**Under-canopy fertiliser robot for maize**

**Who needs it and why**
We are a small firm that builds robots to order and looks after them on our customers' farms. Once maize is tall, tractors can no longer feed it. Growers want a self-driving ground robot that travels between the rows and lays small doses of liquid nitrogen at the stalks.

**Work**
- 40 litres of 28% UAN (1.28 kg/l), dosed to the rows on both sides at 0.3 to 0.6 l/min a side
- 1.2 m/s on firm soil; full, up 10° in mud
- Turns within a 1.5 m circle at the row's end
- On a 10° slope in any direction, no more than 3 litres left undosed
- 48 V supply; 7 hours a charge on firm soil, at a mean draw of 245 W

**Size and mass**
- Rows 762 mm apart; robot at most 620 mm wide and 1,150 mm long
- Rigid parts at most 950 mm high; radio antenna's tip at least 1.75 m up
- 90 mm clear under the belly
- At most 80 kg empty, for a two-person lift

**Surroundings**
- Rain, mud, leaves, air up to 35 °C
- UAN attacks copper, brass and zinc
- Emergency stop to ISO 13850

**Our dock (the robot drives in nose first)**
- Charging pads 30 mm each side of the centre line, 54 mm behind the front axle, 102 mm above the ground; 40 A
- Filling through a 50 mm opening on top, 52 mm behind the front axle; the spout reaches in from the front
- A fork, 587 to 600 mm high, can push rearward 62.5 to 72.5 mm each side of the centre line to uncover the opening

**Service**
- A wheel bearing is changed in the field with hand tools, without opening the electronics

**Volume and cost**
- 40 a year
- Parts and outside work under €9,000 a robot; all tooling together under €15,000

The designer's answer:

**Four wheels in a 762 mm lane**

The liquid weighs 40 × 1.28 = 51 kg. I budget 68 kg for the empty robot, so it weighs about 120 kg, or 1,177 N, when full. Up 10° the slope takes 204 N. With a rolling resistance of 0.12 in mud, another 139 N comes on top, 343 N in all. I estimate that 73% of the weight then stands on the rear axle, as the liquid runs aft.

Two driven wheels with castors would be cheapest. At a grip of 0.4 the rear pair pulls 0.4 × 0.73 × 1,177 × cos 10° = 338 N, which falls short even before the robot speeds up. All four wheels must drive.

Steered front wheels lose on width. A 330 × 86 tyre turned by 30° sweeps 240 mm. Two of them leave 140 mm between them at the 620 mm limit, and the battery alone is 230 wide. So the robot steers by running one side faster. Turning about the middle of its 500 mm wheelbase, it sweeps a circle of about 1.2 m. The price is scrubbed soil and high torque in the turn.

The tyres are 330 mm tractor-tread, and the width over them is 559 mm. That leaves 101 mm to the row's line on each side.

**Where 40 litres go**

Low in the hull would be best for balance. The hull is 362 mm wide and 207 high inside, so 40 litres take 534 mm of its length. Add 300 for the battery, 180 for two pairs of motors and 223 for the plumbing, and I pass 1,150 mm. The tank therefore sits on the deck, from 342 to 535 mm above the ground, and the 11.5 kg battery lies on the floor between the axles.

The tank is also the outer body. A welded plastic tank needs no mould, but each long seam would be a possible leak over the electronics. Blow moulding would use up the tooling money at 40 a year. I choose rotomoulded HDPE, 5 mm thick, and this is where the cost aim decides. The moulds for tank and tail are the only large tools. Blind inserts are moulded in, so no bolt pierces a wetted wall. Two rows of ridges in the floor, 80 mm high, slow the slosh.

Rotomouldings shrink unevenly and grow with heat. Each of the ten mounting bolts therefore clamps a 12 mm sleeve. Eight sleeves float in 20 mm holes in the deck, 4 mm each way. The other two sit in slots across the deck, which locate the tank lengthwise against braking.

A separate hollow tail covers most of the plumbing bay. The cables to the top rise there through air, not through liquid.

**A hull from flat sheet**

The hull is 3 mm aluminium 5052, laser-cut, bent, TIG-welded and powder coated. It weighs 8 kg/m²; steel of 1.5 mm would weigh 12. A bulkhead parts the sealed electronics bay from the wet bay, whose rear hatch opens with thumb screws. The cover parts round the cameras are printed in nylon, which needs no tool.

**Keeping the wheel off the gearbox**

Each rear wheel needs 343 N × 0.165 m × 0.73 / 2 = 21 N m on the slope. A 300 W motor at 3,000 rpm gives 0.95 N m. Through a 30:1 planetary gearbox that makes 25 N m rated after losses, with 40 at peak. The top speed is 100 rpm, or 1.7 m/s. I estimate 32 N m for turning on the spot, which only the peak rating covers.

When the robot turns, a rear wheel is dragged sideways. I take 405 N at the tyre's radius of 165 mm, almost the wheel's load of 430 N. That load itself stands 30 mm outboard of the bearings' middle, and together they give 80 N m of bending. On the gearbox's 14 mm shaft that would be 297 MPa. So the wheel gets its own axle of hardened stainless steel in two 6005 bearings, 28 mm apart between centres. Its weakest section is where the socket for the gearbox's shaft is relieved to 19.2 mm. There the end bolt's 20 kN gives 99 MPa and the bending 46. The bending turns with the wheel, and at the O-ring's groove, 22.7 mm across its floor, it reaches 60 MPa before the notch is counted; the fatigue there has still to be worked out. With half the wheel's load on top, the outer bearing takes 80 / 0.028 + 215 N = 3.1 kN, against a static rating of about 6.5. The gearbox's shaft floats in a keyed socket and gives only torque.

A 5 mm channel behind each wheel carries gearbox and bearing housing in one 40 mm bore. From the wall's outer face inward, channel, gearmotor and brake take 165 mm. Two in line need 330, and this sets the hull's width of 368.

A spring-applied brake of 1 N m on each motor gives 30 N m at the wheel. The four hold 120 N m, and the slope asks 34. A knob on the right wall releases them for towing.

**Dosing to the foot of the stalk**

A diaphragm pump feeds a flow meter, an acetal manifold, two solenoid valves and two 1 mm nozzles. At 3 bar the jet leaves at √(2 × 300,000 / 1,280) = 21.7 m/s. With a flow coefficient of 0.7 that is 0.71 l/min, less the check valve's loss. The pump's speed sets the dose.

The nozzles point 45° down from 155 mm above the ground and 244 mm off the centre line. The jet crosses the row's line 18 mm above the soil.

One outlet would strand liquid on a slope. A changeover valve draws either from the rear outlet or from a tube to the tank's nose, as a tilt sensor decides. All wetted parts are plastic, EPDM or stainless steel.

**Energy and heat in a closed box**

A 48 V, 40 Ah battery holds 1.92 kWh. Nine tenths of it at 245 W last 7 hours. Mud and fertiliser forbid open cooling slots in the electronics bay, so drivers, computer and the two main converters are bolted to the hull's walls, with two finned sinks outside and two fans inside. The bay takes 105 W, and 145 in mud. I estimate that the hull loses 11 W/K, and that at 105 W the air inside stands 4 K above the walls. The battery then runs about 14 K over the field's air, and 19 K in mud. On a 35 °C day that is 54 °C, so the pack is one rated for 60 °C.

**The spine: dock, radios and stop**

A sheet-aluminium tunnel along the tank's ridge carries the stop button, radios and antennas. The radio antenna ends at 1,950 mm and stands on a spring foot, so that it can bend at a knock. In front of the tunnel a sprung flap closes the fill neck. The dock's fork pushes two horns beside the lid and opens it by 41°. That leaves about 60 mm of height over the neck's middle, and 40 over its rear edge, for a spout that comes in from the front.

The stop button has two contacts, each on its own channel of a safety relay. The relay drops the main contactor, sets the brakes, and separately cuts the drivers' torque.

Leads from the wet bay end in plugs at the bulkhead, and the main harness has a 14-pole plug there. Four leads from the tunnel's base lie in loops that let it lift 200 mm while plugged in. The front antenna's lead would be too short for that, as it passes through a wall on the base. Both its ends are on the tunnel, so the hole in the wall is open at the top and the lead lifts out. With the flap off, a finger guides it back in from the front.

**Putting it together and taking it apart**

The hull is welded and coated first. Cameras, gearmotors and bearing housings follow, then the wall electronics, the battery and the loaded tray over it. After the pump plate come deck, tank, tail, tunnel and flap, and the mast, wheels and hatch are last. A hub comes off with one bolt and a housing with four screws, from outside, while the gearmotor stays put. To reach the battery, one must drain the tank and lift off the shells, the deck and the tray. I accept that for a rare job.

**Check against the brief**

Size is met: 559 mm wide (limit 620), 1,020 long (1,150), 820 high to the satellite antennas (950), with the radio antenna at 1,950 (at least 1,750). Ground clearance is met as drawn, with 102 mm at the charging contacts against 90; how far the tyres squash under the full robot must be measured, for the dock's heights too. The turning circle is met in size, at 1.2 m against 1.5, but the turn needs more than the rated torque and must be tested. Mass is met on paper: the budget is 68 kg, my parts list adds up to about 72, and the limit is 80. The gussets named below come on top, so the first robot must be weighed.

The 40 litres are missed: the tank has room for them, but its support is too weak on paper. I estimate that the frame under the deck begins to yield at one screw from about 430 N, while the liquid weighs 502 N. That is the weakest spot, and it needs a load test before release. Before that test, gussets must be welded between frame and walls beside the deck screws, sized for a full tank on rough ground; they must leave room for the gearmotors and wall electronics to go in. Their size has still to be worked out, and so has the bending that they pass into the 3 mm walls. The model doesn't have them yet.

The speed of 1.2 m/s is met, as the motors' rated speed gives 1.7, and the steady climb in mud, still 21 N m a rear wheel at 72 kg, is within the rated torque but must be tested. So must the dose range and the liquid left on slopes, which I put at 2.4 litres against the 3 allowed. Seven hours are just reached on paper, with no reserve for an ageing battery; in mud I expect 4.5. A discharge test must confirm the nine tenths, and the buyer must say whether an aged pack has to last seven hours too, which would take a larger one. Heat, also with mud and leaves between the sinks' fins, tightness against rain and mud, and the stop circuit are to be tested. The circuit's performance level, for which ISO 13850 asks at least c, has still to be calculated. ISO 13850 asks for a yellow ground behind the red button, and the tunnel there is bare metal, so a yellow ring of 60 mm, twice the width of the button's head, is glued round it. That point is met. The dock's positions are met as drawn: contacts 30 mm each side, 54 behind the front axle and 102 up, a 50 mm neck 52 behind the axle, and horns 582 to 622 high, 62.5 to 72.5 off the centre line; at 40 A the contacts and their 10 mm² leads must be tested for heat. UAN attacks nothing that it flows through. On copper charging contacts the dock would wear off 8 µm of nickel and bare the copper to splashes, so they are solid stainless steel. That conducts far worse: 23 mm of M8 stem has 0.46 mΩ and turns 0.7 W into heat at 40 A, where copper would make 0.02 W. The radio antenna's plug is nickelled brass, so a rubber boot is shrunk over it and the start of its lead; splashes on it must be tested. The bearing change is met only by swapping a whole housing with its axle; single bearings are pressed in at the workshop. Whether that will do is still to be asked of the buyer. With a housing off, its four screw holes lead into the electronics bay, so the open M6 nuts behind them must give way to closed ones, which aren't in the model yet. The flap's springs have a thin fatigue margin, by my estimate 1.12, and need a cycle test.

Cost is not costed: before release, quotes must be set against the €9,000 for parts and outside work and the €15,000 for tooling. Rotomoulded shells, bent sheet, printed covers and four identical drives serve it.

design.py (build123d, millimetres) builds the pieces and their assembly, and ends with product, the parts list, where each made piece names the folder of its shop programs. Its other words: bodies: what moves as one, the first standing still; joins: how the copies of a body hold; joints: a tree, each at 0 in the pose drawn; stops: copies that meet at the end of a range; couples: gears, screws, belts and cables; rolls: how it runs on the floor; springs: their two ends; cables: drawn only; order: each copy with the way it comes from, and how far; show: about six seconds of the product at work; along: threaded on before the wire is fixed; carries: the load of its use; yearly: how many are made in a year; spec: the ratings, loads, sizes and flows of such a product; drives: what moves each axis; tools: tool points with their payload; unit: two parts of one bought reducer or screw. Part 1 of 5:

FILE: design.py
"""Under-canopy fertiliser robot: a skid-steered aluminium tub with four geared wheels, under a rotomoulded tank."""

import math
from functools import cache

from build123d import *

# The nose points to -y, the robot's left is +x, and the front axle lies at y = 0.


def sin(degrees):
    return math.sin(math.radians(degrees))


def cos(degrees):
    return math.cos(math.radians(degrees))


def tan(degrees):
    return math.tan(math.radians(degrees))


def pairs(*points):
    """Each point and its mirror image across x = 0."""
    return [(side * x, *rest) for x, *rest in points for side in (1, -1)]


def circle_of(diameter, count, first=0):
    return [(diameter / 2 * cos(first + 360 * k / count), diameter / 2 * sin(first + 360 * k / count)) for k in range(count)]


# ---- Standard holes and threads
CLEAR = {3: 3.4, 4: 4.5, 5: 5.5, 6: 6.6, 8: 9}
CLINCH_HOLE = {3: 4.2, 4: 5.4, 5: 6.4, 6: 8.7}
G_HALF, G_HALF_PITCH = 20.955, 1.814  # ISO 228 G1/2
G_QUARTER, G_QUARTER_PITCH = 13.157, 1.337  # ISO 228 G1/4
LEAD_IN = 0.5

# ---- Wheels: 3.50-6 tractor tyres on 6 inch rims
WIDTH = 559
TYRE_D, TYRE_W = 330, 86
LUGS, LUG_H, LUG_W = 13, 9, 19
TYRE_TURNS = (9, 23, 3, 17)  # where each tyre's lugs stand
WHEELBASE = 500  # the rear wheels stand under the tank's end
AXLES = (0, WHEELBASE)
AXLE_Z = TYRE_D / 2
TYRE_X = (WIDTH - TYRE_W) / 2
RIM_D, RIM_W, RIM_T, RIM_PILOT, WHEEL_PCD = 152.4, 64, 2, 60, 101.6

# ---- Tub, 3 mm sheet
T = 3
HALF, BELLY, WALL_TOP = 184, 115, 328
NOSE_Y, NOSE_HALF, FACET = -175, 127, 55
CHIN, CHIN_TOP = 40, 222
REAR_Y, BULKHEAD_Y = 780, WHEELBASE + 51  # the tail clears a ramp of 25 degrees
INSIDE, FLOOR = HALF - T, BELLY + T
FACET_L = (HALF - NOSE_HALF) / cos(FACET)
CORNER_Y = NOSE_Y + FACET_L * sin(FACET)
CHIN_FOOT = NOSE_Y + T + (CHIN_TOP - BELLY) / tan(CHIN)
CHIN_SEAT, FLOOR_LIP = CHIN_FOOT - T / tan(CHIN), 4.5  # the chin stands on the floor, behind a lip for the weld
RIM_FRAME_W, RIM_BAR = 22, (BULKHEAD_Y - 25, BULKHEAD_Y + T)
CROSS_Y, CROSS_TOP, CROSS_FLANGE = (94, 396), 250, 25
DRAINS = pairs((150, REAR_Y - 20))
HATCH_Z, HATCH_OPENING, HATCH_SIZE = 240, (260, 130), (304, 160)
HATCH_SCREWS = pairs((141, -60), (141, 60))
TOW_EYES, EYE_D, EYE_WIRE = pairs((165, HATCH_Z)), 36, 8  # DIN 580 M8, x and z in the rear wall

# ---- Deck
SEAL_GAP, DECK_SEAL_T, DECK_SPACER_D = 3, 4.5, 9  # spacers stop the deck with the foam squeezed by a third
DECK_Z = WALL_TOP + SEAL_GAP
DECK_TOP = DECK_Z + T
LIP_HALF, LIP_Z, TAB_X, TAB_HOLE_Z, TAB_TIP_Z = 122, 319, 103, 314, 288
RIM_SCREW_X = INSIDE - RIM_FRAME_W / 2
BAR_SCREW_Y = RIM_BAR[0] + 10
DECK_SCREWS = pairs(*[(RIM_SCREW_X, y) for y in (-70, 65, 190, 310, 430, BAR_SCREW_Y, 640, 740)], (34, BAR_SCREW_Y), (70, REAR_Y - 14))
MOUNT_X, MOUNT_HOLE, MOUNT_SLEEVE_D, EAR_R = 215, 20, 12, 24  # each sleeve floats in the deck, as the shells stray with their shrinkage and grow with heat
MOUNT_WASHER = (8.4, 30, 2)  # covers its hole wherever the sleeve stands
MOUNT_GAP, PAD_D, PAD_T = 8, 40, 9  # the bolt clamps its sleeve, and only the pad presses the deck on the washer
TANK_MOUNTS = pairs((MOUNT_X, 110), (MOUNT_X, 360), (MOUNT_X, 580))
KEYED_MOUNTS = TANK_MOUNTS[2:4]  # slots across the deck take the braking force
TAIL_MOUNTS = pairs((MOUNT_X, 650), (MOUNT_X, 745))
STRIP_X, STRIP_Y, STRIP_SIZE = 110, 190, (36, 580)

# ---- Tank and tail: one section, closed by leaning facets
FOOT, RIDGE, SEAM_Y = DECK_TOP + MOUNT_GAP, 535, 612
SHELL_SECTION = [(252, FOOT), (237, 445), (165, 466), (98, RIDGE)]
SHOULDER_R, VALLEY_R, FACET_R, CREASE_R, FOOT_R = 20, 45, 24, 13, 7
NOSE_PLAN, NOSE_LEANS = [(0, -168), (122, -168), (195, -93), (252, 15)], (10, 13, 12)
BONNET_Y, BONNET_SLOPE = -10, 36
TAIL_PLAN, TAIL_LEANS = [(252, 755), (170, 820), (0, 820)], (10, 8)
TAIL_SLOPE_Y, TAIL_SLOPE = 735, 45
TANK_WALL, TAIL_WALL = 5, 4
BAFFLE_Y, BAFFLE_SPANS, BAFFLE_W, BAFFLE_H, BAFFLE_DRAFT = (200, 410), ((-195, 40), (100, 195)), 70, 80, 10  # the pickup tube lies in their gap
PICKUP_X, PICKUP_Z = 70, FOOT + 31
NICHE_Y, NICHE_W, NICHE_H, NICHE_DRAFT, NICHE_R = 488, 80, 68, 5, 10  # a recess in the floor for the pickup's boss
NECK_Y, NECK_HOLE, NECK_BORE, NECK_D, NECK_FLANGE, NECK_H = 52, 56, 50, 60, 70, 9
VENT_AT, VENT_HOLE, VENT_D = (-73.5, 163), 12, 16
BOSS_HOLE, BOSS_FLANGE, BOSS_D, BOSS_H, BOSS_BORE, BOSS_THREAD = 25, 44, 32, 20, 14, 14
WELD_FLANGE_T, NECK_SPIGOT, BOSS_SPIGOT, BOSS_CORE = 3, NECK_HOLE - 0.1, BOSS_HOLE - 0.1, (19.25, BOSS_THREAD + 4)
TAIL_WINDOW, TAIL_WINDOW_R, TAIL_WINDOW_Y = (320, 150), 20, 699
TAIL_CABLE_WAY, TAIL_CABLE_WAY_R = (64, 30), 12  # clears both gland nuts under the base, which strays with the tank
MOULDED_INSERT = {5: (10, 12, 1, 11), 8: (16, 17, 0, 14)}  # diameter, depth in the shell, height over it, thread; the wall is moulded unbroken over them
INSERT_R = 4  # of their closed ends

# ---- Front module: x across, y up, z out of the fascia
BEZEL_Z, BEZEL_SIZE, BEZEL_R, BEZEL_T = 267, (190, 64), 10, 8
GASKET_GAP, GASKET_T, COLLAR_D = 2, 3, 7.5  # collars round the screws stop each bezel with the foam squeezed by a third
VISOR_T, VISOR_OUT, VISOR_ROOT = 3.5, 23, 12
BEZEL_SCREWS = [(29 * k, y) for y in (-22.5, 22.5) for k in range(-3, 4)]
WINDOW, PANE_LAP, PANE_T, PANE_PLAY = (106, 26), 3, 3, 0.3
LAMP_X, LAMP_OPENING = 72, (24, 32)
CHEVRON = [(12, 0), (-2, 16), (-12, 16), (0, 0), (-12, -16), (-2, -16)]
CARRIER_T, CARRIER_WALL, STEREO, STEREO_SCREWS = 10, 3, (90, 25, 25), pairs((22.5, 0))
LAMP_BOARD, LAMP_BOARD_HOLES, BOARD_T = (30, 54), [(0, -22), (0, 22)], 1.6
LAMP_PLUG = (-8, 0)

# ---- Corner modules
CORNER_Z, CORNER_SIZE, CORNER_T, CORNER_WINDOW = 274, (82, 84), 11, (54, 48)
CORNER_SCREWS = pairs((25, -35), (25, 35))
CORNER_LAMP = (70, 10, 11)
LAMP_SPIGOT, USB_WAY, USB_GRIP, USB_SHELL = (13.7, 6), (14, 8.5), (12, 6.4, 22), (8.25, 2.4, 6.65)  # ways for a JST XH and a USB-C plug
SIDE_CAMERA, SIDE_CAMERA_SCREWS, LENS_HOLE = (30, 30, 16), pairs((10, 0)), 24

# ---- Spine: tunnel and flap of 3 mm sheet, base and wall of 2 mm
S = 2
TUNNEL_Y, TUNNEL_HALF, TUNNEL_TOP_HALF, TUNNEL_KNEE, TUNNEL_TOP = (122, 652), 90, 58, 612, 650
BASE_Z = RIDGE + MOULDED_INSERT[5][2]
BASE_TOP = BASE_Z + S
TONGUE = [(82, TUNNEL_Y[0]), (82, 16), (50, -6)]
SPINE_WALL_Y = 230
TONGUE_SCREWS, WALL_SCREWS, BACK_SCREWS = pairs((68, 28)), pairs((60, SPINE_WALL_Y + 20)), pairs((60, 575))
BASE_SLOT = (13, 7)  # the tank's inserts stray with its shrinkage, and it grows with heat under the base
CROSS_SLOT = (8, CLEAR[5])  # at the wall's screws, which locate the base lengthwise only
BASE_SCREWS = TONGUE_SCREWS + WALL_SCREWS + BACK_SCREWS
SIDE_SCREWS = [(140 + 123 * k, 600) for k in range(5)]
DOCK_PAD, DOCK_PAD_AT = (16, 56, 3), (72, 66)
PIVOT_Y, PIVOT_Z, PIVOT_D, PIVOT_SHOULDER, PIVOT_L = 135, 568, 12, (15, 8), 26
FLAP_TOP, FLAP_HALF, FLAP_LIP_HALF, FLAP_STEP_Y, FLAP_EAR_X, FLAP_EAR_Y = 550, 61, 52, -19, 76.5, (96, 145)
FLAP_LIP_Y, FLAP_LIP_L, FLAP_LIP_ANGLE = -57, 26, 40
FLAP_HEEL_Y, FLAP_RISE_L, FLAP_RISE_ANGLE, FLAP_TAB_L, FLAP_TAB_ANGLE = 149, 41, 35, 40, 65
FLAP_PLATE, FLAP_PLATE_Y, FLAP_SCREWS = (72, 102, 4), 40, pairs((24, 80))
FLAP_SEAL_D, FLAP_SEAL_T, NECK_LIP = 64, 4, 56  # the springs sink the narrow lip a quarter into the foam
HORN_X, HORN_Y, HORN_Z = (62.5, 72.5), PIVOT_Y + 11, (582, 622)  # the faces that the dock's fork pushes, beside the lid
HORN_BAR, HORN_BAR_T, HORN_STUD_X = (18, 38), 5, 40  # their bar lies behind the tab, so far from its knee
SPRING_WIRE, SPRING_R, SPRING_TURNS, SPRING_PITCH, SPRING_X, SPRING_LEGS, SPRING_FREE = 1.7, 7.6, 5, 1.8, 66.5, (22, 30), 45
PANEL_Y, PANEL_SIZE, PANEL_WALL = 246, (70, 88, 18), 3
PANEL_SCREWS, PANEL_BUTTONS = pairs((28, -36), (28, 36)), pairs((13, 6))
STOP_AT, PILOT_LAMPS = (0, 335), pairs((31, 360))
STOP_GROUND = (21, 60, 0.5)  # the yellow ring round the stop button's collar
STALKS = [(-40, 158), (40, 606)]
FOOT_D, FOOT_T, FOOT_BORE, SOCKET_D, SOCKET_H, FOOT_PCD = 32, 3, 8, 16, 16, 24
BUSH_BORE, BUSH_LIP = 6, 1
STALK_D, STALK_BORE, STALK_L, CUP_D, CUP_H, CUP_SEAT, HELIX_H = 12, 10, 111, 28, 24, 12, 43
STALK_SEAT, CUP_CONE, CUP_THREAD = STALK_D + 0.1, (SOCKET_D + 2, 8), 10
MAST_SPRING_AT, MAST_SPRING_D, MAST_SPRING_H, MAST_OFFSET, MAST_BRACKET_T = (0, 636), 20, 80, 42, 5
MAST_D, MAST_TIE_Z, MAST_TOP = 20, 1758, 1950
MAST_GLAND_AT = (-33, 585)
N_THREAD, N_PITCH, N_STUB_L, N_NUT, N_PLUG = 15.875, 1.058, 22, (19, 3.5), (20, 26, 8)  # type N, 5/8-24 UNEF; the plug's diameter, length and thread
HARNESS_AT, STOP_LEAD_AT = (-16, 634), (16, 634)
CANOPY_CAMERA_AT, CLIMATE_PROBE_AT = (-35, 605), (40, 585)  # x and z in the base's end wall
ROOF_SCREWS = pairs((52, 476), (52, 634))
RADIO_SIZE, RECEIVER_AT, RADIO_AT, STANDOFF_H = (70, 56, 20), (0, 455), (0, 520), 8
RADIO_PLATE_HALF, RADIO_PLATE_Y, RADIO_PLATE_Z = 60, (423, 646), TUNNEL_TOP - T - STANDOFF_H  # it hangs under the roof

# ---- Wheel drive: z runs outward from the tub's wall
RATIO, MOTOR_RPM, WHEEL_RATED, WHEEL_PEAK = 30, 3000, 25, 40
POST_W, POST_FLANGE, POST_T, POST_FOOT = 100, 22, 5, 125  # a channel behind each wheel, up to the rim frame
GEARBOX_FACE = -T - POST_T
GEARBOX_D, GEARBOX_L, GEARBOX_NOSE, GEARBOX_PCD, GEARBOX_THREAD = 60, 72, 20, 52, 8
POST_BORE, PILOT_D, PILOT_L = 40, 39.96, 3  # one bore in the post centres both gearbox and housing
GEAR_SHAFT_D, GEAR_SHAFT_L, MOTOR_D, MOTOR_L, MOTOR_SHAFT_D, MOTOR_OUTLET = 14, 28, 90, 56, 8, -90
MOTOR_BACK = -GEARBOX_L - MOTOR_L
GEARBOX_SCREWS, HOUSING_SCREWS = circle_of(GEARBOX_PCD, 4), circle_of(72, 4, 45)
WALL_OPENING, WALL_LOBE = 46, 12  # the heads of the gearbox's screws lie in the wall, under the housing
SPIGOT_BORE, SPIGOT_L, HOUSING_FLANGE_D, HOUSING_FLANGE_T, HOUSING_D, HOUSING_L = 34, 4.8, 92, 8, 58, 54
O_RING, O_GROOVE = (82, 2), (2.7, 1.5)  # outside the screws
AXLE_O_RING, AXLE_GROOVE = (22, 1.5), (22.7, 2, 47)  # under the seal sleeve: floor, width, place
BEARING_BORE, BEARING_D, BEARING_W, INNER_RING_D = 25, 47, 12, 32  # 6005
HOUSING_BORE, JOURNAL_D = BEARING_D - 0.02, BEARING_BORE + 0.01  # N7 and k5
BEARING_SEAT, SPACER_L, SPACER_D, SPACER_BORE = 2, 16, 30, BEARING_BORE + 0.2
SHOULDER_BORE, SHOULDER_RELIEF = 41, 0.5  # the shoulder touches only the outer ring
BEARINGS_Z = (BEARING_SEAT, BEARING_SEAT + BEARING_W + SPACER_L)
CLIP_Z = BEARINGS_Z[1] + BEARING_W
CLIP_GROOVE_D, CLIP_GROOVE_W = 49.5, 1.85  # DIN 472
SLEEVE_L, THRUST_D, THRUST_T, THRUST_R = 16, 46, 3, 1  # the sleeve's flange is the hub's abutment
COLLAR_L, SOCKET_BORE, SOCKET_DEPTH, SOCKET_RELIEF = 4, GEAR_SHAFT_D + 0.07, 27, (19.2, 4)  # the gearbox's k6 shaft floats in the socket, and gives only torque
HUB_Z = CLIP_Z + SLEEVE_L
HUB_D, HUB_FLANGE_T, HUB_L, HUB_BORE, HUB_LIGHTENING, HUB_WASHER = 122, 12, 26, 24, (84, 20), (10.5, 44, 5)
AXLE_THREAD, AXLE_THREAD_L, AXLE_CORE = 10, 22, (8.5, 26)
GEAR_KEY, HUB_KEY, BRAKE_KEY_SIZE = (5, 20, 3, 5), (8, 22, 4, 7), (2, 8, 1.2, 2)  # DIN 6885: width, length, depth in the shaft, height
GEAR_KEYWAY, HUB_KEYWAY = 9.3, 15.3

# ---- Dry bay
BATTERY, MAT_T, CLAMP_PAD, CLAMP_PAD_Y = (230, 300, 119), 3, (200, 28, 15), (CROSS_Y[0] + 21, CROSS_Y[1] - 21)
BATTERY_Y = sum(CROSS_Y) / 2
BATTERY_POLES, BATTERY_POLE_Z = (70, 40, 14), 195  # plus, minus and the CAN bus
STOP_ANGLE = (25, 150)
TRAY_HALF, TRAY_Y, TRAY_RIM = 112, (CROSS_Y[0] - 28, CROSS_Y[1] + 28), 14
TRAY_TOP = CROSS_TOP + S
TRAY_SCREWS = pairs((90, CROSS_Y[0] - 16), (90, CROSS_Y[1] + 16))
CONTACT_X, CONTACT_Y = 30, 54
TERMINAL_T, TERMINAL_REACH, TERMINAL_H = 1.5, 15, 20
GROMMET_HOLE, GROMMET_BORE = 20, 14
CONTACT_BLOCK, CONTACT_D, CONTACT_H, CONTACT_STEM, CONTACT_BUSH = (110, 40, 9), 26, 4, 36, 16
CONTACT_GASKET, CONTACT_O_RING = (98, 30), (10, 2)
FAN_SIDE, FAN_T, FAN_BORE, FAN_HUB, FAN_PITCH, FAN_BLADES = 60, 25, 57, 31, 50, 7
FANS = pairs((148, 185))  # x and z in the cross members, beside the battery
FAN_HOLES = pairs((FAN_PITCH / 2, -FAN_PITCH / 2), (FAN_PITCH / 2, FAN_PITCH / 2))
FAN_SCREWS = [(x + u, z + v) for x, z in FANS for u, v in FAN_HOLES]
UNIT_EAR, UNIT_FOOT, UNIT_THREAD, PLUG_H = 6, 2, 10, 4
# Bought units on the tray: size, sockets on top, and places (x, y, turn)
CONTACTOR = ((38, 36, 34), [(-10, 8), (10, 8), (0, -10)], [(62, 300, 0), (62, 360, 0)])
SAFETY_RELAY = ((76, 96, 24), [(24, -36), (24, 0), (-24, 0), (-12, 36), (12, 36)], [(-50, 345, 0)])
WAKE_CONVERTER = ((46, 32, 18), [(14, 8), (14, -8), (-14, 0)], [(55, 255, 0)])
# Bought units on the side walls, which take their heat: size, sockets, places (side, y, z) and tapped holes
SINK, SINK_T, SINK_FINS, SINK_Y, SINK_Z = (122, 110, 25), 5, (11, 12, 2), 250, 188  # fins: count, pitch, thickness
SINK_X, SINK_UP, CONTROL_Z = 30, 28, 287
SINK_SCREWS = pairs((SINK_X, -SINK_UP), (SINK_X, SINK_UP))
DRIVER = ((64, 50, 22), pairs((20, -12), (20, 12)), [(side, y, CONTROL_Z) for y in (105, WHEELBASE - 105) for side in (1, -1)], pairs((22, 0)))
COMPUTER = ((110, 100, 36), [(x, 36) for x in (-42, -26, -10, 10, 26, 42)], [(-1, SINK_Y, SINK_Z)], SINK_SCREWS)
CONVERTER = ((56, 74, 28), [(-16, 24), (16, 24), (0, 4)], [(1, SINK_Y + way * SINK_X, SINK_Z) for way in (-1, 1)], [(0, -SINK_UP), (0, SINK_UP)])
BUS_BLOCK = ((92, 52, 22), [(x, y) for y in (17, 0, -17) for x in (33, 11, -11, -33)], [(1, 205, CONTROL_Z)], pairs((40, 0)))
ISOLATOR = ((66, 52, 28), [(-18, -17), (-18, 17), (18, 0)], [(1, 305, CONTROL_Z)], pairs((27, 0)))
RELEASE = (ISOLATOR[0], [(0, 17)], [(-1, SINK_Y, CONTROL_Z)], ISOLATOR[3])
FUSE_LID, KNOB_D, KNOB_HOLE, SPINDLE_D = (66, 38, 14), 38, 42, 10
BOWDEN_D, BOWDEN_Z, DRUM_D, DRUM_L = 5, 14, 27, 10  # a quarter turn draws 21, for two brake levers
BOARD_AT, BOARD_SIZE, BOARD_HOLES = (0, 160), (190, 120), [(x, y) for y in (-54, 54) for x in (-89, 0, 89)]
BOARD_PLUGS = {
    "right corner": (-74, -52), "right lamp": (-60, -52), "computer": (-44, -52), "front bus": (-24, -52), "left lamp": (14, -52), "left corner": (28, -52), "dock": (46, -52), "supply": (68, -52),
    "level": (-74, 52), "pickup valve": (-59, 52), "pump": (-42, 52), "right valve": (-25, 52), "pressure": (-12, 52), "flow": (12, 52), "left valve": (26, 52), "battery": (41, 52), "rear bus": (58, 52), "fans": (74, 52),
    "spine": (-87, -28), "front right brake": (-87, -4), "front left brake": (-87, 7), "rear left brake": (-87, 18), "rear right brake": (-87, 29),
    "charge coil": (87, -24), "safety": (87, 0), "main coil": (87, 26),
}
BAY_SOCKETS = {name: (28 * k - 112, 236) for k, name in enumerate(("level", "pickup valve", "pump", "right valve", "pressure", "flow", "left valve"))}  # x and z in the bulkhead
HARNESS_SOCKET, BAY_SOCKETS["stop"] = (HARNESS_AT[0], 270), (STOP_LEAD_AT[0], 270)
SOCKET_OUT, SOCKET_IN, HARNESS_PLUG, BREATHER_AT = 12, 14, (20, 48), (105, 295)

# ---- Wet bay
BUFFER_D, BUFFER_H, BUFFER_THREAD, BUFFERS = 20, 20, 6, pairs((20, 572), (125, 745))
PUMP_PLATE, PUMP_PLATE_Y = (300, 198), 660
PLATE_TOP = FLOOR + BUFFER_H + T
LINE_Z = PLATE_TOP + 34
PUMP_AT, PUMP_D, PUMP_HEAD, PUMP_L, PUMP_PORT = (-52, 604), 56, 36, 102, 18
PUMP_SCREWS = [(PUMP_AT[0] - x, PUMP_AT[1] + y) for x in (42, 86) for y in (-36, 36)]
MANIFOLD_Y, MANIFOLD, GALLERY_D, PORT_DEPTH, TOP_PORT_X = 734, (104, 48, 52), 8, 11, -24
MANIFOLD_SCREWS = [(44, 17), (-44, 17), (44, -17), (-44, -17)]
BOSS_Y = 580
BOSSES = OUTLET_AT, DRAIN_AT, LEVEL_AT = [(-PICKUP_X, BOSS_Y), (140, BOSS_Y), (-140, BOSS_Y)]
HOSE_BORE, HOSE_D, HOSE_R, BARB_D, BARB_L, BORE = 9.5, 15, 75, 10, 22, 6
ELBOW_R, TUBE_R = 30, 32  # bends of the moulded pressure hose and of the pickup tube
TUBE_BORE, TUBE_D, SINKER_D, SINKER_L, SINKER_GRIP, SINKER_Y = 7, 10, 13, 60, 15, -135
CHANGEOVER_DROP, CHANGEOVER_BACK, CHANGEOVER_SIDE, SPOOL_L = 26, 34, 34, 12  # its axis under the boss, and its two ports from the stub
STRAINER_L, STRAINER_D, BOWL_AT, BOWL_D, BOWL_L = 44, 26, 26, 30, 55
METER_L, VALVE_L, VALVE_LIFT, TAP_L, NOZZLE_IN, JET_ANGLE = 36, 36, 7, 50, 14, 45

# ---- Spring-applied brake, 1 N m
BRAKE_OD = 56  # coil body's diameter
BRAKE_L = 29  # length from the mounting face
BRAKE_PCD = 48  # circle of the three mounting screws
BRAKE_HOLE = 3.2  # hole for a mounting screw
BRAKE_SLEEVE = 5.5  # diameter of the spacer sleeves round the screws
BRAKE_DISC = 5  # friction disc's thickness
BRAKE_PLATE = 3  # armature plate's thickness
BRAKE_GAP = 0.15  # air gap when braked
BRAKE_BORE = 8  # hub's bore, H7
BRAKE_KEY = 2  # keyway's width
BRAKE_KH = 1  # keyway's depth in the hub
BRAKE_HUB = 14  # hub's outer diameter
BRAKE_HL = 10  # hub's length
BRAKE_WIRE = 1.3  # lead's outer diameter
LEVER_Z, LEVER_L, LEVER_T, LEVER_SWING = 24, 75, 3, 8  # the hand release: its pins from the mounting face, its arm, thickness and angle

# ---- Shaft seal
SEAL_D = 30  # shaft diameter
SEAL_OD = 47  # outer diameter, of the housing's bore
SEAL_W = 7  # width

# ---- Bore circlip
CIRCLIP_T = 1.75  # ring thickness
CIRCLIP_LUG = 6.4  # height of the lugs, across the ring
CIRCLIP_B = 4.4  # ring's width opposite the gap
CIRCLIP_HOLE = 2.5  # plier holes
CIRCLIP_GROOVE = 49.5  # groove diameter
CIRCLIP_GAP = 7.3  # gap between the lugs, fitted

# ---- Stop button
STOP_D = 16  # threaded body in the hole
STOP_COLLAR = 20  # collar diameter
STOP_COLLAR_H = 5  # collar height
STOP_HEAD = 30  # mushroom head diameter
STOP_HEAD_H = 14  # head height
STOP_RISE = 27  # head's top above the panel
STOP_TRAVEL = 4  # travel to the latch
STOP_MAX_PANEL = 3.5  # thickest panel
STOP_PANEL = 2  # the ring is drawn this far down its thread
STOP_NUT = 20  # fixing ring diameter
STOP_NUT_H = 4  # fixing ring height
STOP_DEEP = 28  # depth behind the panel's front, without solder tabs
STOP_BLOCK_W = 8.8  # width of one contact block
STOP_BLOCK_L = 17.8  # length of the contact blocks
STOP_BLOCKS = 2  # contact blocks side by side
STOP_TERM_W = 2.8  # solder tab's width
STOP_TERM_T = 0.5  # solder tab's thickness
STOP_TERM_L = 6  # solder tab's length


# ---- Modelling helpers
CUT = Mode.SUBTRACT


def at_x(x):
    return Plane.YZ.offset(x)


def at_y(y):
    return Plane.XZ.offset(-y)


def at_z(z):
    return Plane.XY.offset(z)


def rod(d, start, end, mode=Mode.ADD):
    """A round bar between two points, or between two heights on the z axis."""
    a, b = (Vector(p) if isinstance(p, (tuple, Vector)) else Vector(0, 0, p) for p in (start, end))
    with Locations(Plane((a + b) / 2, z_dir=b - a).location):
        Cylinder(d / 2, (b - a).length, mode=mode)


def block(size, z0, z1, radius=0, at=(0, 0), mode=Mode.ADD):
    """An upright block with rounded corners."""
    with BuildSketch(at_z(z0)) as plan:
        with Locations(at):
            RectangleRounded(*size[:2], radius) if radius else Rectangle(*size[:2])
    extrude(plan.sketch, amount=z1 - z0, mode=mode)


def hexagon(across_flats, z0, z1, mode=Mode.ADD):
    with BuildSketch(at_z(z0)) as plan:
        RegularPolygon(across_flats / 2, 6, major_radius=False)
    extrude(plan.sketch, amount=z1 - z0, mode=mode)


def holes(d, points, plane, depth):
    """Holes at points of a plane, to that depth on both sides of it."""
    with BuildSketch(plane) as circles:
        with Locations(*points):
            Circle(d / 2)
    extrude(circles.sketch, amount=depth, both=True, mode=CUT)


def half_section(*points):
    """The section of a turned piece, from diameters and heights."""
    with BuildSketch(Plane.XZ) as section:
        Polygon(*[(d / 2, z) for d, z in points], align=None)
    return section.sketch


def mirrored(points):
    """A whole outline from its right half."""
    return [*points, *[(-x, y) for x, y in points[::-1]]]


def nearest(sketch, *points):
    return [min(sketch.vertices(), key=lambda v: math.dist((v.X, v.Y), tuple(p)[:2])) for p in points]


def sheet_section(plane, points, thickness, radius=None):
    """A bent sheet seen along its bends: the metal lies left of the points, and each inside radius is one thickness unless another is given."""
    radius = radius or thickness
    face = [Vector(*p) for p in points]
    ways = [(b - a).normalized() for a, b in zip(face, face[1:])]
    lefts = [Vector(-w.Y, w.X) for w in ways]
    back = [p + (a + b) * (thickness / (1 + a.dot(b))) for p, a, b in zip(face, lefts[:1] + lefts, lefts + lefts[-1:])]
    with BuildSketch(plane) as section:
        Polygon(*[(p.X, p.Y) for p in face + back[::-1]], align=None)
        for k in range(1, len(face) - 1):
            outer, inner = (face[k], back[k]) if ways[k - 1].cross(ways[k]).Z > 0 else (back[k], face[k])
            fillet(nearest(section, outer), radius + thickness)
            fillet(nearest(section, inner), radius)
    return section.sketch


def grown(size, margin):
    return size[0] + 2 * margin, size[1] + 2 * margin


# ---- Tub and deck
FRONT = Plane((0, NOSE_Y, BEZEL_Z), x_dir=(1, 0, 0), z_dir=(0, -1, 0))
CORNERS = [Plane((side * (NOSE_HALF + HALF) / 2, (NOSE_Y + CORNER_Y) / 2, CORNER_Z), x_dir=(cos(FACET), side * sin(FACET), 0), z_dir=(side * sin(FACET), -cos(FACET), 0)) for side in (1, -1)]
HATCH = Plane((0, REAR_Y, HATCH_Z), x_dir=(-1, 0, 0), z_dir=(0, 1, 0))
CORNER_LAMP_Y = (CORNER_SIZE[1] + CORNER_LAMP[1]) / 2 + 0.5


def tub_plan(inset, rear=REAR_Y):
    """The right half of the tub's outline from above, from the nose back."""
    return [(NOSE_HALF - inset * tan(FACET / 2), NOSE_Y + inset), (HALF - inset, CORNER_Y + inset * tan(45 - FACET / 2)), (HALF - inset, rear - inset)]


def chin_z(y):
    return BELLY + (CHIN_FOOT - y) * tan(CHIN)


def wall_screws(side):
    """y and z of the screws that hold the bought units on one wall."""
    return [(y + u, z + v) for _, _, places, screws in (DRIVER, COMPUTER, CONVERTER, BUS_BLOCK, ISOLATOR, RELEASE) for wall, y, z in places if wall == side for u, v in screws]


def make_tub():
    side_front, floor_front = CORNER_Y + T * cos(FACET), CHIN_SEAT - FLOOR_LIP
    with BuildPart() as tub:
        extrude(sheet_section(at_y(side_front), [(-HALF, WALL_TOP), (-HALF, BELLY), (HALF, BELLY), (HALF, WALL_TOP)], T), amount=REAR_Y - side_front, dir=(0, 1, 0))
        with BuildSketch(Plane.YZ):  # the walls follow the chin
            Polygon((side_front, BELLY), (floor_front, BELLY), (floor_front, chin_z(floor_front)), (side_front, chin_z(side_front)), align=None)
        extrude(amount=HALF, both=True, mode=CUT)
        holes(WALL_OPENING, [(y, AXLE_Z) for y in AXLES], Plane.YZ, HALF)
        holes(WALL_LOBE, [(y + u, AXLE_Z + v) for y in AXLES for u, v in GEARBOX_SCREWS], Plane.YZ, HALF)
        holes(CLEAR[6], [(y + u, AXLE_Z + v) for y in AXLES for u, v in HOUSING_SCREWS], Plane.YZ, HALF)
        holes(16.5, [(MANIFOLD_Y, LINE_Z)], Plane.YZ, HALF)
        for side, y, z in ISOLATOR[2] + RELEASE[2]:
            holes(KNOB_HOLE, [(y, z)], at_x(side * HALF), T)
            holes(CLEAR[4], wall_screws(side), at_x(side * HALF), T)
        with BuildSketch(at_x(INSIDE)):
            with Locations(BUS_BLOCK[2][0][1:]):
                RectangleRounded(*grown(FUSE_LID, 0.3), 5)
        extrude(amount=T, mode=CUT)
        holes(CONTACT_BUSH + 0.5, pairs((CONTACT_X, CONTACT_Y)), at_z(BELLY), T)
        holes(CLEAR[6], BUFFERS, at_z(BELLY), T)
        holes(10, DRAINS, at_z(BELLY), T)
        holes(HOSE_D + 5, [DRAIN_AT], at_z(BELLY), T)
    return tub.part


def make_chin():
    """It fills the tub from wall to wall, its corners rounded into the bends; y runs down the slope."""
    along = lambda y: (y - CHIN_SEAT) / cos(CHIN)
    tip, corner = tub_plan(T + 0.4)[:2]
    with BuildPart() as chin:
        with BuildSketch() as plate:
            Polygon(*mirrored([(tip[0], along(tip[1])), (INSIDE, along(corner[1] + 0.6)), (INSIDE, 0)]), align=None)
            fillet(plate.vertices().group_by(Axis.Y)[-1], 4.5)
        extrude(amount=T)
    return chin.part


def make_nose():
    bottom = CHIN_TOP - 1
    with BuildPart() as nose:
        extrude(sheet_section(at_z(bottom), [(-HALF, CORNER_Y), (-NOSE_HALF, NOSE_Y), (NOSE_HALF, NOSE_Y), (HALF, CORNER_Y)], T), amount=WALL_TOP - bottom)
        for side, facet in zip((1, -1), CORNERS):
            with BuildSketch(facet.offset(-T)):  # each facet reaches down to the chin
                cheek = [(2 * T * tan(FACET / 2) - FACET_L / 2, bottom), (FACET_L / 2, chin_z(CORNER_Y + T * cos(FACET)) - 1), (FACET_L / 2, bottom)]
                Polygon(*[(side * u, z - CORNER_Z) for u, z in cheek[::side]], align=None)
            extrude(amount=T)
            holes(LENS_HOLE, [(0, 0)], facet, T)
            holes(CLEAR[4], CORNER_SCREWS, facet, T)
            with BuildSketch(facet):
                with Locations((0, CORNER_LAMP_Y)):
                    SlotOverall(*grown(LAMP_SPIGOT, 0.15))
            extrude(amount=-T, mode=CUT)
        with BuildSketch(FRONT):
            RectangleRounded(*grown(WINDOW, -1), 3)
            with Locations(*pairs((LAMP_X, 0))):
                RectangleRounded(*LAMP_OPENING, 3)
        extrude(amount=-T, mode=CUT)
        holes(CLEAR[4], BEZEL_SCREWS, FRONT, T)
        holes(CLINCH_HOLE[5], pairs((TAB_X, TAB_HOLE_Z)), at_y(NOSE_Y), T)
    return nose.part


def cross_wall(top):
    """The outline of a wall that stands across the tub."""
    with BuildSketch(Plane.XZ) as wall:
        Polygon(*mirrored([(INSIDE, FLOOR), (INSIDE, top)]), align=None)
        fillet(wall.vertices().group_by(Axis.Y)[0], T + 0.5)
    return wall.sketch


def make_rear_wall():
    with BuildPart() as wall:
        extrude(cross_wall(WALL_TOP), amount=T)
        with BuildSketch(Plane.XZ):
            with Locations((0, HATCH_Z)):
                RectangleRounded(*HATCH_OPENING, 12)
        extrude(amount=T, mode=CUT)
        holes(CLINCH_HOLE[5], [(x, HATCH_Z + z) for x, z in HATCH_SCREWS], Plane.XZ, T)
        holes(8.4, TOW_EYES, Plane.XZ, T)
    return wall.part


def make_hatch():
    with BuildPart() as hatch:
        with BuildSketch():
            RectangleRounded(*HATCH_SIZE, 10)
            with GridLocations(100, 14, 2, 4):  # the pump's cooling air
                SlotOverall(80, 5, mode=CUT)
        extrude(amount=T)
        holes(CLEAR[5], HATCH_SCREWS, Plane.XY, T)
    return hatch.part


def make_bulkhead():
    with BuildPart() as wall:
        extrude(cross_wall(WALL_TOP - T), amount=T)
        holes(12.3, [BREATHER_AT], Plane.XZ, T)
        holes(16.3, [HARNESS_SOCKET, *BAY_SOCKETS.values()], Plane.XZ, T)
    return wall.part


def make_cross_member():
    shoulder = CROSS_TOP - 4 * T
    with BuildPart() as member:
        extrude(cross_wall(shoulder), amount=T)
        extrude(sheet_section(Plane.YZ, [(0, shoulder), (0, CROSS_TOP), (-CROSS_FLANGE, CROSS_TOP)], T), amount=TRAY_HALF, both=True)
        with BuildSketch(Plane.XZ):
            with Locations((0, BATTERY_POLE_Z - 10)):
                RectangleRounded(190, 60, 15)
        extrude(amount=T, mode=CUT)
        holes(FAN_BORE, FANS, Plane.XZ, T)
        holes(CLINCH_HOLE[4], FAN_SCREWS, Plane.XZ, T)
        holes(CLINCH_HOLE[5], [(x, y - CROSS_Y[0]) for x, y in TRAY_SCREWS[:2]], at_z(CROSS_TOP), T)
    return member.part


def make_battery_stop():
    leg, length = STOP_ANGLE
    with BuildPart() as angle:
        extrude(sheet_section(Plane.XZ, [(0, leg), (0, 0), (leg - 5, 0)], T), amount=length / 2, both=True)
    return angle.part


def make_axle_post(bore=POST_BORE):
    """It takes the wheel's moment off the wall: 80 N m give 35 MPa.."""
    half, tip = POST_W / 2, POST_T - POST_FLANGE
    with BuildPart() as post:
        extrude(sheet_section(at_y(POST_FOOT - AXLE_Z), [(half, tip), (half, POST_T), (-half, POST_T), (-half, tip)], POST_T, 1.5 * POST_T), amount=WALL_TOP - T - POST_FOOT, dir=(0, 1, 0))
        rod(bore, 0, POST_T, CUT)
        holes(CLEAR[5], GEARBOX_SCREWS, Plane.XY, POST_T)
        holes(CLINCH_HOLE[6], HOUSING_SCREWS, Plane.XY, POST_T)
    return post.part


def bay_openings():
    """The openings over the dry bay and the wet bay."""
    inset = T + RIM_FRAME_W
    with BuildSketch() as openings:
        Polygon(*mirrored(tub_plan(inset, RIM_BAR[0] + inset)), align=None)
        Polygon(*mirrored([(HALF - inset, RIM_BAR[1]), (HALF - inset, REAR_Y - inset)]), align=None)
        fillet(openings.vertices(), 6)
    return openings.sketch


def make_rim_frame():
    with BuildPart() as frame:
        with BuildSketch() as plan:
            Polygon(*mirrored(tub_plan(T)), align=None)
            fillet(plan.vertices().group_by(Axis.Y)[0], T + 1)
            add(bay_openings(), mode=CUT)
        extrude(amount=T)
        holes(CLINCH_HOLE[5], DECK_SCREWS, Plane.XY, T)
    return frame.part


def make_deck_seal():
    with BuildPart() as seal:
        with BuildSketch():
            Polygon(*mirrored(tub_plan(T)), align=None)
            add(bay_openings(), mode=CUT)
        extrude(amount=DECK_SEAL_T)
        holes(DECK_SPACER_D + 0.5, DECK_SCREWS, Plane.XY, DECK_SEAL_T)
    return seal.part


def make_deck():
    lip_y = NOSE_Y - T
    ears = [(TANK_MOUNTS[0][1],) * 2, (TANK_MOUNTS[2][1],) * 2, (TANK_MOUNTS[4][1], TAIL_MOUNTS[2][1])]
    with BuildPart() as deck:
        with BuildSketch(at_z(DECK_Z)) as plan:
            Polygon(*mirrored([(NOSE_HALF + T / tan(FACET), NOSE_Y + T), *tub_plan(0)[1:]]), align=None)
            fillet(plan.vertices().group_by(Axis.Y)[-1], 4)
            for front, back in ears:
                with Locations((0, (front + back) / 2)):
                    RectangleRounded(2 * (MOUNT_X + EAR_R), back - front + 2 * EAR_R, EAR_R - 4)
            add(bay_openings().faces().sort_by(Axis.Y)[-1], mode=CUT)
        extrude(amount=T)
        extrude(sheet_section(Plane.YZ, [(lip_y + 20, DECK_TOP), (lip_y, DECK_TOP), (lip_y, LIP_Z)], T), amount=LIP_HALF, both=True)
        with BuildSketch(at_y(NOSE_Y)) as tabs:
            with Locations(*pairs((TAB_X, 0))):
                Polygon((0, TAB_TIP_Z), (LIP_HALF - TAB_X, LIP_Z), (TAB_X - LIP_HALF, LIP_Z), align=None)
            fillet(tabs.vertices().group_by(Axis.Y)[0], 5)
        extrude(amount=T)
        holes(CLEAR[5], pairs((TAB_X, TAB_HOLE_Z)), at_y(NOSE_Y), T)
        holes(CLEAR[5], DECK_SCREWS, at_z(DECK_Z), T)
        holes(MOUNT_HOLE, [at for at in TANK_MOUNTS + TAIL_MOUNTS if at not in KEYED_MOUNTS], at_z(DECK_Z), T)
        with BuildSketch(at_z(DECK_Z)):
            with Locations(*KEYED_MOUNTS):
                SlotOverall(MOUNT_HOLE, MOUNT_SLEEVE_D + 0.5)
        extrude(amount=T, mode=CUT)
    return deck.part


def make_mount_pad():
    with BuildPart() as pad:
        rod(PAD_D, 0, PAD_T)
        rod(MOUNT_HOLE, 0, PAD_T, CUT)
    return pad.part


def make_tank_strip():
    with BuildPart() as strip:
        block(STRIP_SIZE, 0, MOUNT_GAP, 6)
    return strip.part


# ---- Tank and tail
def leaning_facets(plan, leans):
    """Planes that stand on the edges of a half outline and on their mirror images, and lean inward."""
    planes = []
    for a, b, lean in zip(plan, plan[1:], leans):
        along = (Vector(*b) - Vector(*a)).normalized()
        for side in (1, -1) if a[0] and b[0] else (1,):
            planes.append(Plane((side * a[0], a[1], FOOT), z_dir=(side * along.Y * cos(lean), -along.X * cos(lean), sin(lean))))
    return planes


def baffle(span, inset):
    """A ridge in the tank's floor against slosh, between two x.."""
    growth = 2 * inset * (1 / cos(BAFFLE_DRAFT) - tan(BAFFLE_DRAFT))
    with BuildPart() as ridge:
        with BuildSketch(at_z(FOOT + inset)):
            with Locations((sum(span) / 2, 0)):
                SlotOverall(span[1] - span[0] + growth, BAFFLE_W + growth)
        extrude(amount=BAFFLE_H, taper=BAFFLE_DRAFT)
        fillet(ridge.faces().sort_by(Axis.Z)[-1].edges(), CREASE_R + inset)
    return ridge.part


def niche(inset):
    """The recess under the tank's end, open to the rear.."""
    half, top = NICHE_W / 2 + inset / cos(NICHE_DRAFT), NICHE_H + inset
    with BuildPart() as recess:
        with BuildSketch(at_y(NICHE_Y - inset)):
            with Locations((PICKUP_X, FOOT)):
                Polygon(*mirrored([(half, 0), (half - top * tan(NICHE_DRAFT), top)]), align=None)
        extrude(amount=SEAM_Y - NICHE_Y + inset, dir=(0, 1, 0))
        fillet([edge for edge in recess.edges() if edge.center().Z > FOOT + 1 and edge.center().Y < SEAM_Y - 1], NICHE_R + inset)
    return recess.part


def insert_seat(d, inset):
    """The room of a moulded-in insert, below z = 0."""
    outside, depth = MOULDED_INSERT[d][:2]
    with BuildPart() as seat:
        rod(outside + 2 * inset, -depth - inset, 0)
        fillet(seat.edges().group_by(Axis.Z)[0], INSERT_R + inset)
    return seat.part


@cache
def shell_body(end, inset=0):
    """The tank (end = -1) or the tail (end = 1) as a solid; with an inset, the room inside it."""
    if end < 0:
        facets = [*leaning_facets(NOSE_PLAN, NOSE_LEANS), Plane((0, BONNET_Y, RIDGE), z_dir=(0, -sin(BONNET_SLOPE), cos(BONNET_SLOPE)))]
    else:
        facets = [*leaning_facets(TAIL_PLAN, TAIL_LEANS), Plane((0, TAIL_SLOPE_Y, RIDGE), z_dir=(0, sin(TAIL_SLOPE), cos(TAIL_SLOPE)))]
    facets = [facet.offset(-inset) for facet in facets]
    floor, seam = FOOT + inset, SEAM_Y + end * (1 + inset)
    with BuildSketch(Plane.XZ) as section:
        Polygon(*mirrored(SHELL_SECTION), align=None)
        if inset:
            offset(amount=-inset, kind=Kind.INTERSECTION)
        for point, radius in zip(SHELL_SECTION[1:], (SHOULDER_R - inset, VALLEY_R + inset, SHOULDER_R - inset)):
            fillet(nearest(section, *pairs(point)), radius)
    with BuildPart() as cap:
        block((900, 900), floor, RIDGE + 25, at=(0, seam + 450 * end))
        for facet in facets:
            split(bisect_by=facet, keep=Keep.BOTTOM)
        on_facets = lambda edge: sum(all(abs(facet.to_local_coords(edge @ t).Z) < 1e-4 for t in (0, 1)) for facet in facets)
        fillet([edge for edge in cap.edges() if on_facets(edge) == 2], FACET_R - inset)
    with BuildPart() as body:
        extrude(section.sketch, amount=1000, both=True)
        add(cap.part, mode=Mode.INTERSECT)
        at_foot = lambda edge: abs((edge @ 0.5).Z - floor) < 1e-4 or abs((edge @ 0.5).Y - seam) < 1e-4
        faces = body.faces()

        def creased(edge):
            one, other = [face.normal_at(edge @ 0.5) for face in faces if any(edge.is_same(e) for e in face.edges())]
            return one.get_angle(other) > 2

        fillet([edge for edge in body.edges() if not at_foot(edge) and creased(edge)], CREASE_R - inset)
        if end < 0:
            with Locations(*[(0, y) for y in BAFFLE_Y]):
                add([baffle(span, inset) for span in BAFFLE_SPANS], mode=CUT)
            add(niche(inset), mode=CUT)
        fillet([edge for edge in body.edges() if at_foot(edge)], FOOT_R - inset)
        with Locations(*[Location((x, y, FOOT), (180, 0, 0)) for x, y in (TANK_MOUNTS if end < 0 else TAIL_MOUNTS)]):
            add(insert_seat(8, inset), mode=CUT)
        if end < 0:
            with Locations(*[(x, y, RIDGE) for x, y in BASE_SCREWS]):
                add(insert_seat(5, inset), mode=CUT)
    return body.part


def make_tank():
    with BuildPart() as tank:
        add(shell_body(-1))
        add(shell_body(-1, TANK_WALL), mode=CUT)
        holes(NECK_HOLE, [(0, NECK_Y)], at_z(RIDGE), TANK_WALL + 1)
        holes(VENT_HOLE, [VENT_AT], at_z(RIDGE), TANK_WALL + 1)
        holes(BOSS_HOLE, BOSSES, at_z(FOOT), TANK_WALL + 1)
        holes(BOSS_HOLE, [(PICKUP_X, PICKUP_Z)], at_y(NICHE_Y), TANK_WALL + 1)
    return tank.part


def make_tail():
    with BuildPart() as tail:
        add(shell_body(1))
        add(shell_body(1, TAIL_WALL), mode=CUT)
        block(TAIL_WINDOW, FOOT, FOOT + TAIL_WALL + 1, TAIL_WINDOW_R, at=(0, TAIL_WINDOW_Y), mode=CUT)
        block(TAIL_CABLE_WAY, RIDGE - TAIL_WALL - 1, RIDGE, TAIL_CABLE_WAY_R, at=(0, HARNESS_AT[1]), mode=CUT)
    return tail.part


def make_fill_neck():
    with BuildPart() as neck:
        revolve(half_section((NECK_BORE, -TANK_WALL), (NECK_SPIGOT - 1, -TANK_WALL), (NECK_SPIGOT, LEAD_IN - TANK_WALL), (NECK_SPIGOT, 0), (NECK_FLANGE, 0), (NECK_FLANGE, WELD_FLANGE_T), (NECK_D, WELD_FLANGE_T),
                             (NECK_D, NECK_H - LEAD_IN), (NECK_D - 1, NECK_H), (NECK_LIP, NECK_H), (NECK_BORE, NECK_H - 3)), Axis.Z)
    return neck.part


def make_tank_boss():
    with BuildPart() as boss:
        revolve(half_section((BOSS_BORE, -TANK_WALL), (BOSS_SPIGOT - 1, -TANK_WALL), (BOSS_SPIGOT, LEAD_IN - TANK_WALL), (BOSS_SPIGOT, 0), (BOSS_FLANGE, 0), (BOSS_FLANGE, WELD_FLANGE_T), (BOSS_D, WELD_FLANGE_T),
                             (BOSS_D, BOSS_H - LEAD_IN), (BOSS_D - 1, BOSS_H), (BOSS_BORE, BOSS_H)), Axis.Z)
        rod(G_HALF, BOSS_H - BOSS_THREAD, BOSS_H, CUT)  # G1/2
        rod(BOSS_CORE[0], BOSS_H - BOSS_CORE[1], BOSS_H, CUT)
    return boss.part


# ---- Front and corner modules
def chevron(inset=0):
    with BuildSketch() as shape:
        Polygon(*CHEVRON, align=None)
        if inset:
            offset(amount=-inset, kind=Kind.INTERSECTION)
        fillet(shape.vertices(), 1)
    return shape.sketch


def collars(points):
    """Posts on a bezel's back, through its gasket: the screws clamp on them.."""
    for x, y in points:
        rod(COLLAR_D, (x, y, -GASKET_GAP), (x, y, 0))


LAMP_SEATS = [Location((LAMP_X, 0, 0)), Location((-LAMP_X, 0, 0), 180)]

def make_front_bezel():
    with BuildPart() as bezel:
        block(BEZEL_SIZE, 0, VISOR_OUT, BEZEL_R)
        block(grown(BEZEL_SIZE, -VISOR_T), BEZEL_T, VISOR_OUT, BEZEL_R - VISOR_T, mode=CUT)
        with BuildSketch(Plane.YZ):  # only the top of the rim stays, as a visor
            top = BEZEL_SIZE[1] / 2
            Polygon((-top, BEZEL_T), (VISOR_ROOT, BEZEL_T), (top - VISOR_T - 1, VISOR_OUT), (-top, VISOR_OUT), align=None)
        extrude(amount=BEZEL_SIZE[0], both=True, mode=CUT)
        block(WINDOW, 0, BEZEL_T, 3, mode=CUT)
        block(grown(WINDOW, PANE_LAP + PANE_PLAY), 0, PANE_T, 3, mode=CUT)
        for z, inset in ((0, 1.2), (BEZEL_T - PANE_T, -0.2)):
            with BuildSketch(at_z(z)):
                with Locations(*LAMP_SEATS):
                    add(chevron(inset))
            extrude(amount=BEZEL_T - z, mode=CUT)
        collars(BEZEL_SCREWS)
        holes(CLEAR[4], BEZEL_SCREWS, Plane.XY, BEZEL_T)
    return bezel.part


def make_front_gasket():
    with BuildPart() as gasket:
        block(BEZEL_SIZE, 0, GASKET_T, BEZEL_R)
        block(WINDOW, 0, GASKET_T, 3, mode=CUT)
        for at in pairs((LAMP_X, 0)):
            block(LAMP_OPENING, 0, GASKET_T, 3, at=at, mode=CUT)
        holes(COLLAR_D + 0.5, BEZEL_SCREWS, Plane.XY, GASKET_T)
    return gasket.part


def make_front_window():
    with BuildPart() as pane:
        block(grown(WINDOW, PANE_LAP), 0, PANE_T, 3)
    return pane.part


def make_lamp_lens():
    with BuildPart() as lens:
        extrude(chevron(), amount=PANE_T)
    return lens.part


def camera_cup(camera, screws, outlet):
    """The pocket of a carrier, which opens at z = 0, with its camera's screws and cable way."""
    depth = camera[2] + 1
    block(grown(camera, CARRIER_WALL + 0.4), -depth - CARRIER_WALL, 0, 4)
    block(grown(camera, 0.4), -depth, 0, 1, mode=CUT)
    holes(CLEAR[3], screws, at_z(-depth), CARRIER_WALL)
    block(USB_WAY, -depth - CARRIER_WALL, -depth, 3, at=outlet, mode=CUT)


def insert_holes(points):
    for x, y in points:
        rod(5, (x, y, -8), (x, y, 0), CUT)
        rod(CLEAR[4], (x, y, -CARRIER_T), (x, y, 0), CUT)


STEREO_OUTLET, SIDE_OUTLET = (36, 0), (0, 8)
LAMP_SCREWS = [(side * LAMP_X + x, y) for side in (1, -1) for x, y in LAMP_BOARD_HOLES]


def make_front_carrier():
    with BuildPart() as carrier:
        block(grown(BEZEL_SIZE, -2), -CARRIER_T, 0, BEZEL_R - 2)
        camera_cup(STEREO, STEREO_SCREWS, STEREO_OUTLET)
        for at in pairs((LAMP_X, 0)):
            block(LAMP_OPENING, -CARRIER_T, 0, 3, at=at, mode=CUT)
        insert_holes(BEZEL_SCREWS)
        holes(4, LAMP_SCREWS, at_z(-CARRIER_T), 6)
    return carrier.part


def make_lamp_board():
    with BuildPart() as board:
        block(LAMP_BOARD, 0, BOARD_T, 2)
        holes(3.2, LAMP_BOARD_HOLES, Plane.XY, BOARD_T)
    return board.part


def make_corner_bezel():
    with BuildPart() as bezel:
        block(CORNER_SIZE, 0, CORNER_T, BEZEL_R)
        chamfer(bezel.faces().sort_by(Axis.Z)[-1].edges(), 2)
        block(CORNER_WINDOW, 0, CORNER_T, 3, mode=CUT)
        block(grown(CORNER_WINDOW, PANE_LAP + PANE_PLAY), CORNER_T - PANE_T, CORNER_T, 3, mode=CUT)
        collars(CORNER_SCREWS)
        holes(CLEAR[4], CORNER_SCREWS, Plane.XY, CORNER_T)
    return bezel.part


def make_corner_gasket():
    with BuildPart() as gasket:
        block(CORNER_SIZE, 0, GASKET_T, BEZEL_R)
        rod(LENS_HOLE, 0, GASKET_T, CUT)
        holes(COLLAR_D + 0.5, CORNER_SCREWS, Plane.XY, GASKET_T)
    return gasket.part


def make_corner_window():
    with BuildPart() as pane:
        block(grown(CORNER_WINDOW, PANE_LAP), 0, PANE_T, 3)
    return pane.part


def make_corner_carrier():
    with BuildPart() as carrier:
        block((CORNER_SIZE[0] - 20, CORNER_SIZE[1] - 2), -CARRIER_T, 0, 6)
        camera_cup(SIDE_CAMERA, SIDE_CAMERA_SCREWS, SIDE_OUTLET)
        insert_holes(CORNER_SCREWS)
    return carrier.part


# ---- Spine
STALK_SCREWS = [(x + u, y + v) for x, y in STALKS for u, v in circle_of(FOOT_PCD, 4, 45)]
PANEL_HOLES = [(x, PANEL_Y + y) for x, y in PANEL_SCREWS]
RADIO_SCREWS = [(x + side * (RADIO_SIZE[0] / 2 + UNIT_EAR), y) for x, y in (RECEIVER_AT, RADIO_AT) for side in (1, -1)]
WALL_CABLE_HOLE = (STALKS[0][0], TUNNEL_TOP - 22)


def make_tunnel():
    front, back = TUNNEL_Y
    with BuildPart() as tunnel:
        extrude(sheet_section(at_y(front), mirrored([(TUNNEL_HALF, BASE_Z + 1), (TUNNEL_HALF, TUNNEL_KNEE), (TUNNEL_TOP_HALF, TUNNEL_TOP)]), T), amount=back - front, dir=(0, 1, 0))
        holes(4.8, SIDE_SCREWS, Plane.YZ, TUNNEL_HALF)
        holes(CLEAR[5], [(PIVOT_Y, PIVOT_Z)], Plane.YZ, TUNNEL_HALF)
        top = at_z(TUNNEL_TOP)
        holes(CLINCH_HOLE[3], STALK_SCREWS + PANEL_HOLES, top, T)
        holes(8.2, STALKS + PILOT_LAMPS + [MAST_SPRING_AT], top, T)
        holes(16.2, [STOP_AT], top, T)
        holes(22, [(x, PANEL_Y + y) for x, y in PANEL_BUTTONS], top, T)
        holes(20.3, [MAST_GLAND_AT], top, T)
        holes(CLEAR[3], ROOF_SCREWS, top, T)
    return tunnel.part


def tunnel_wall(y, half):
    """A wall that fills the tunnel above its own foot bend."""
    gap = T + 0.4
    slope = math.degrees(math.atan2(TUNNEL_TOP - TUNNEL_KNEE, TUNNEL_HALF - TUNNEL_TOP_HALF))
    with BuildSketch(at_y(y)) as wall:
        Polygon(*mirrored([(half, BASE_TOP + 3 * S), (half, TUNNEL_KNEE - gap * tan(45 - slope / 2) + (TUNNEL_HALF - gap - half) * tan(slope)), (TUNNEL_TOP_HALF - gap * tan(slope / 2), TUNNEL_TOP - gap)]), align=None)
    return wall.sketch


def make_spine_base():
    front, back = TUNNEL_Y
    half, top = TUNNEL_HALF - T, TUNNEL_KNEE - T
    with BuildPart() as base:
        extrude(sheet_section(at_y(front), [(-half, top), (-half, BASE_Z), (half, BASE_Z), (half, top)], S), amount=back - 2 * S - front, dir=(0, 1, 0))
        with BuildSketch(at_z(BASE_Z)):
            Polygon(*mirrored(TONGUE[::-1]), align=None)
        extrude(amount=S)
        extrude(sheet_section(Plane.YZ, [(back - 10, BASE_Z), (back, BASE_Z), (back, BASE_TOP + 3 * S)], S), amount=TONGUE[0][0], both=True)
        extrude(tunnel_wall(back, half - 0.4), amount=S)
        floor = at_z(BASE_Z)
        holes(NECK_FLANGE + 2, [(0, NECK_Y)], floor, S)
        holes(VENT_D + 2, [VENT_AT], floor, S)
        with BuildSketch(floor):
            with Locations(*WALL_SCREWS):
                SlotOverall(*CROSS_SLOT)
            with Locations(*TONGUE_SCREWS, *BACK_SCREWS):
                SlotOverall(*BASE_SLOT, rotation=90)
        extrude(amount=S, mode=CUT)
        holes(16.3, [HARNESS_AT, STOP_LEAD_AT], floor, S)
        holes(CLINCH_HOLE[4], SIDE_SCREWS, Plane.YZ, half)
        holes(CLEAR[5], [(PIVOT_Y, PIVOT_Z)], Plane.YZ, half)
        holes(16.3, [CANOPY_CAMERA_AT], at_y(back), S)
        holes(12.3, [CLIMATE_PROBE_AT], at_y(back), S)
    return base.part


def make_spine_wall():
    with BuildPart() as wall:
        extrude(sheet_section(Plane.YZ, [(SPINE_WALL_Y, BASE_TOP + 3 * S), (SPINE_WALL_Y, BASE_TOP), (SPINE_WALL_Y + 30, BASE_TOP)], S), amount=TONGUE[0][0], both=True)
        extrude(tunnel_wall(SPINE_WALL_Y + S, TUNNEL_HALF - T - S - 0.4), amount=S)
        with BuildSketch(at_z(BASE_TOP)):
            with Locations(*WALL_SCREWS):
                SlotOverall(*CROSS_SLOT)
        extrude(amount=S, mode=CUT)
        holes(GROMMET_HOLE, [WALL_CABLE_HOLE], at_y(SPINE_WALL_Y), S)
        block((5, 4 * S), WALL_CABLE_HOLE[1], TUNNEL_TOP, at=(WALL_CABLE_HOLE[0], SPINE_WALL_Y), mode=CUT)  # the antenna's lead lifts out with the tunnel
    return wall.part


def make_radio_plate():
    front, back = RADIO_PLATE_Y
    with BuildPart() as plate:
        block((2 * RADIO_PLATE_HALF, back - front), 0, S, 4, at=(0, (front + back) / 2))
        block((88, 160), 0, S, 8, at=(0, back), mode=CUT)  # room for the mast's stud and two antenna leads
        holes(CLINCH_HOLE[3], ROOF_SCREWS + RADIO_SCREWS, Plane.XY, S)
    return plate.part


FLAP_TIP = (FLAP_LIP_Y - FLAP_LIP_L * cos(FLAP_LIP_ANGLE), FLAP_TOP - FLAP_LIP_L * sin(FLAP_LIP_ANGLE))
FLAP_KNEE = (FLAP_HEEL_Y + FLAP_RISE_L * cos(FLAP_RISE_ANGLE), FLAP_TOP + FLAP_RISE_L * sin(FLAP_RISE_ANGLE))
FLAP_END = (FLAP_KNEE[0] + FLAP_TAB_L * cos(FLAP_TAB_ANGLE), FLAP_KNEE[1] + FLAP_TAB_L * sin(FLAP_TAB_ANGLE))
TAB_BACK = Plane((0, *FLAP_KNEE), x_dir=(-1, 0, 0), z_dir=(0, sin(FLAP_TAB_ANGLE), -cos(FLAP_TAB_ANGLE))).offset(T)  # its y runs up the tab
HORN_STUDS = pairs((HORN_STUD_X, sum(HORN_BAR) / 2))
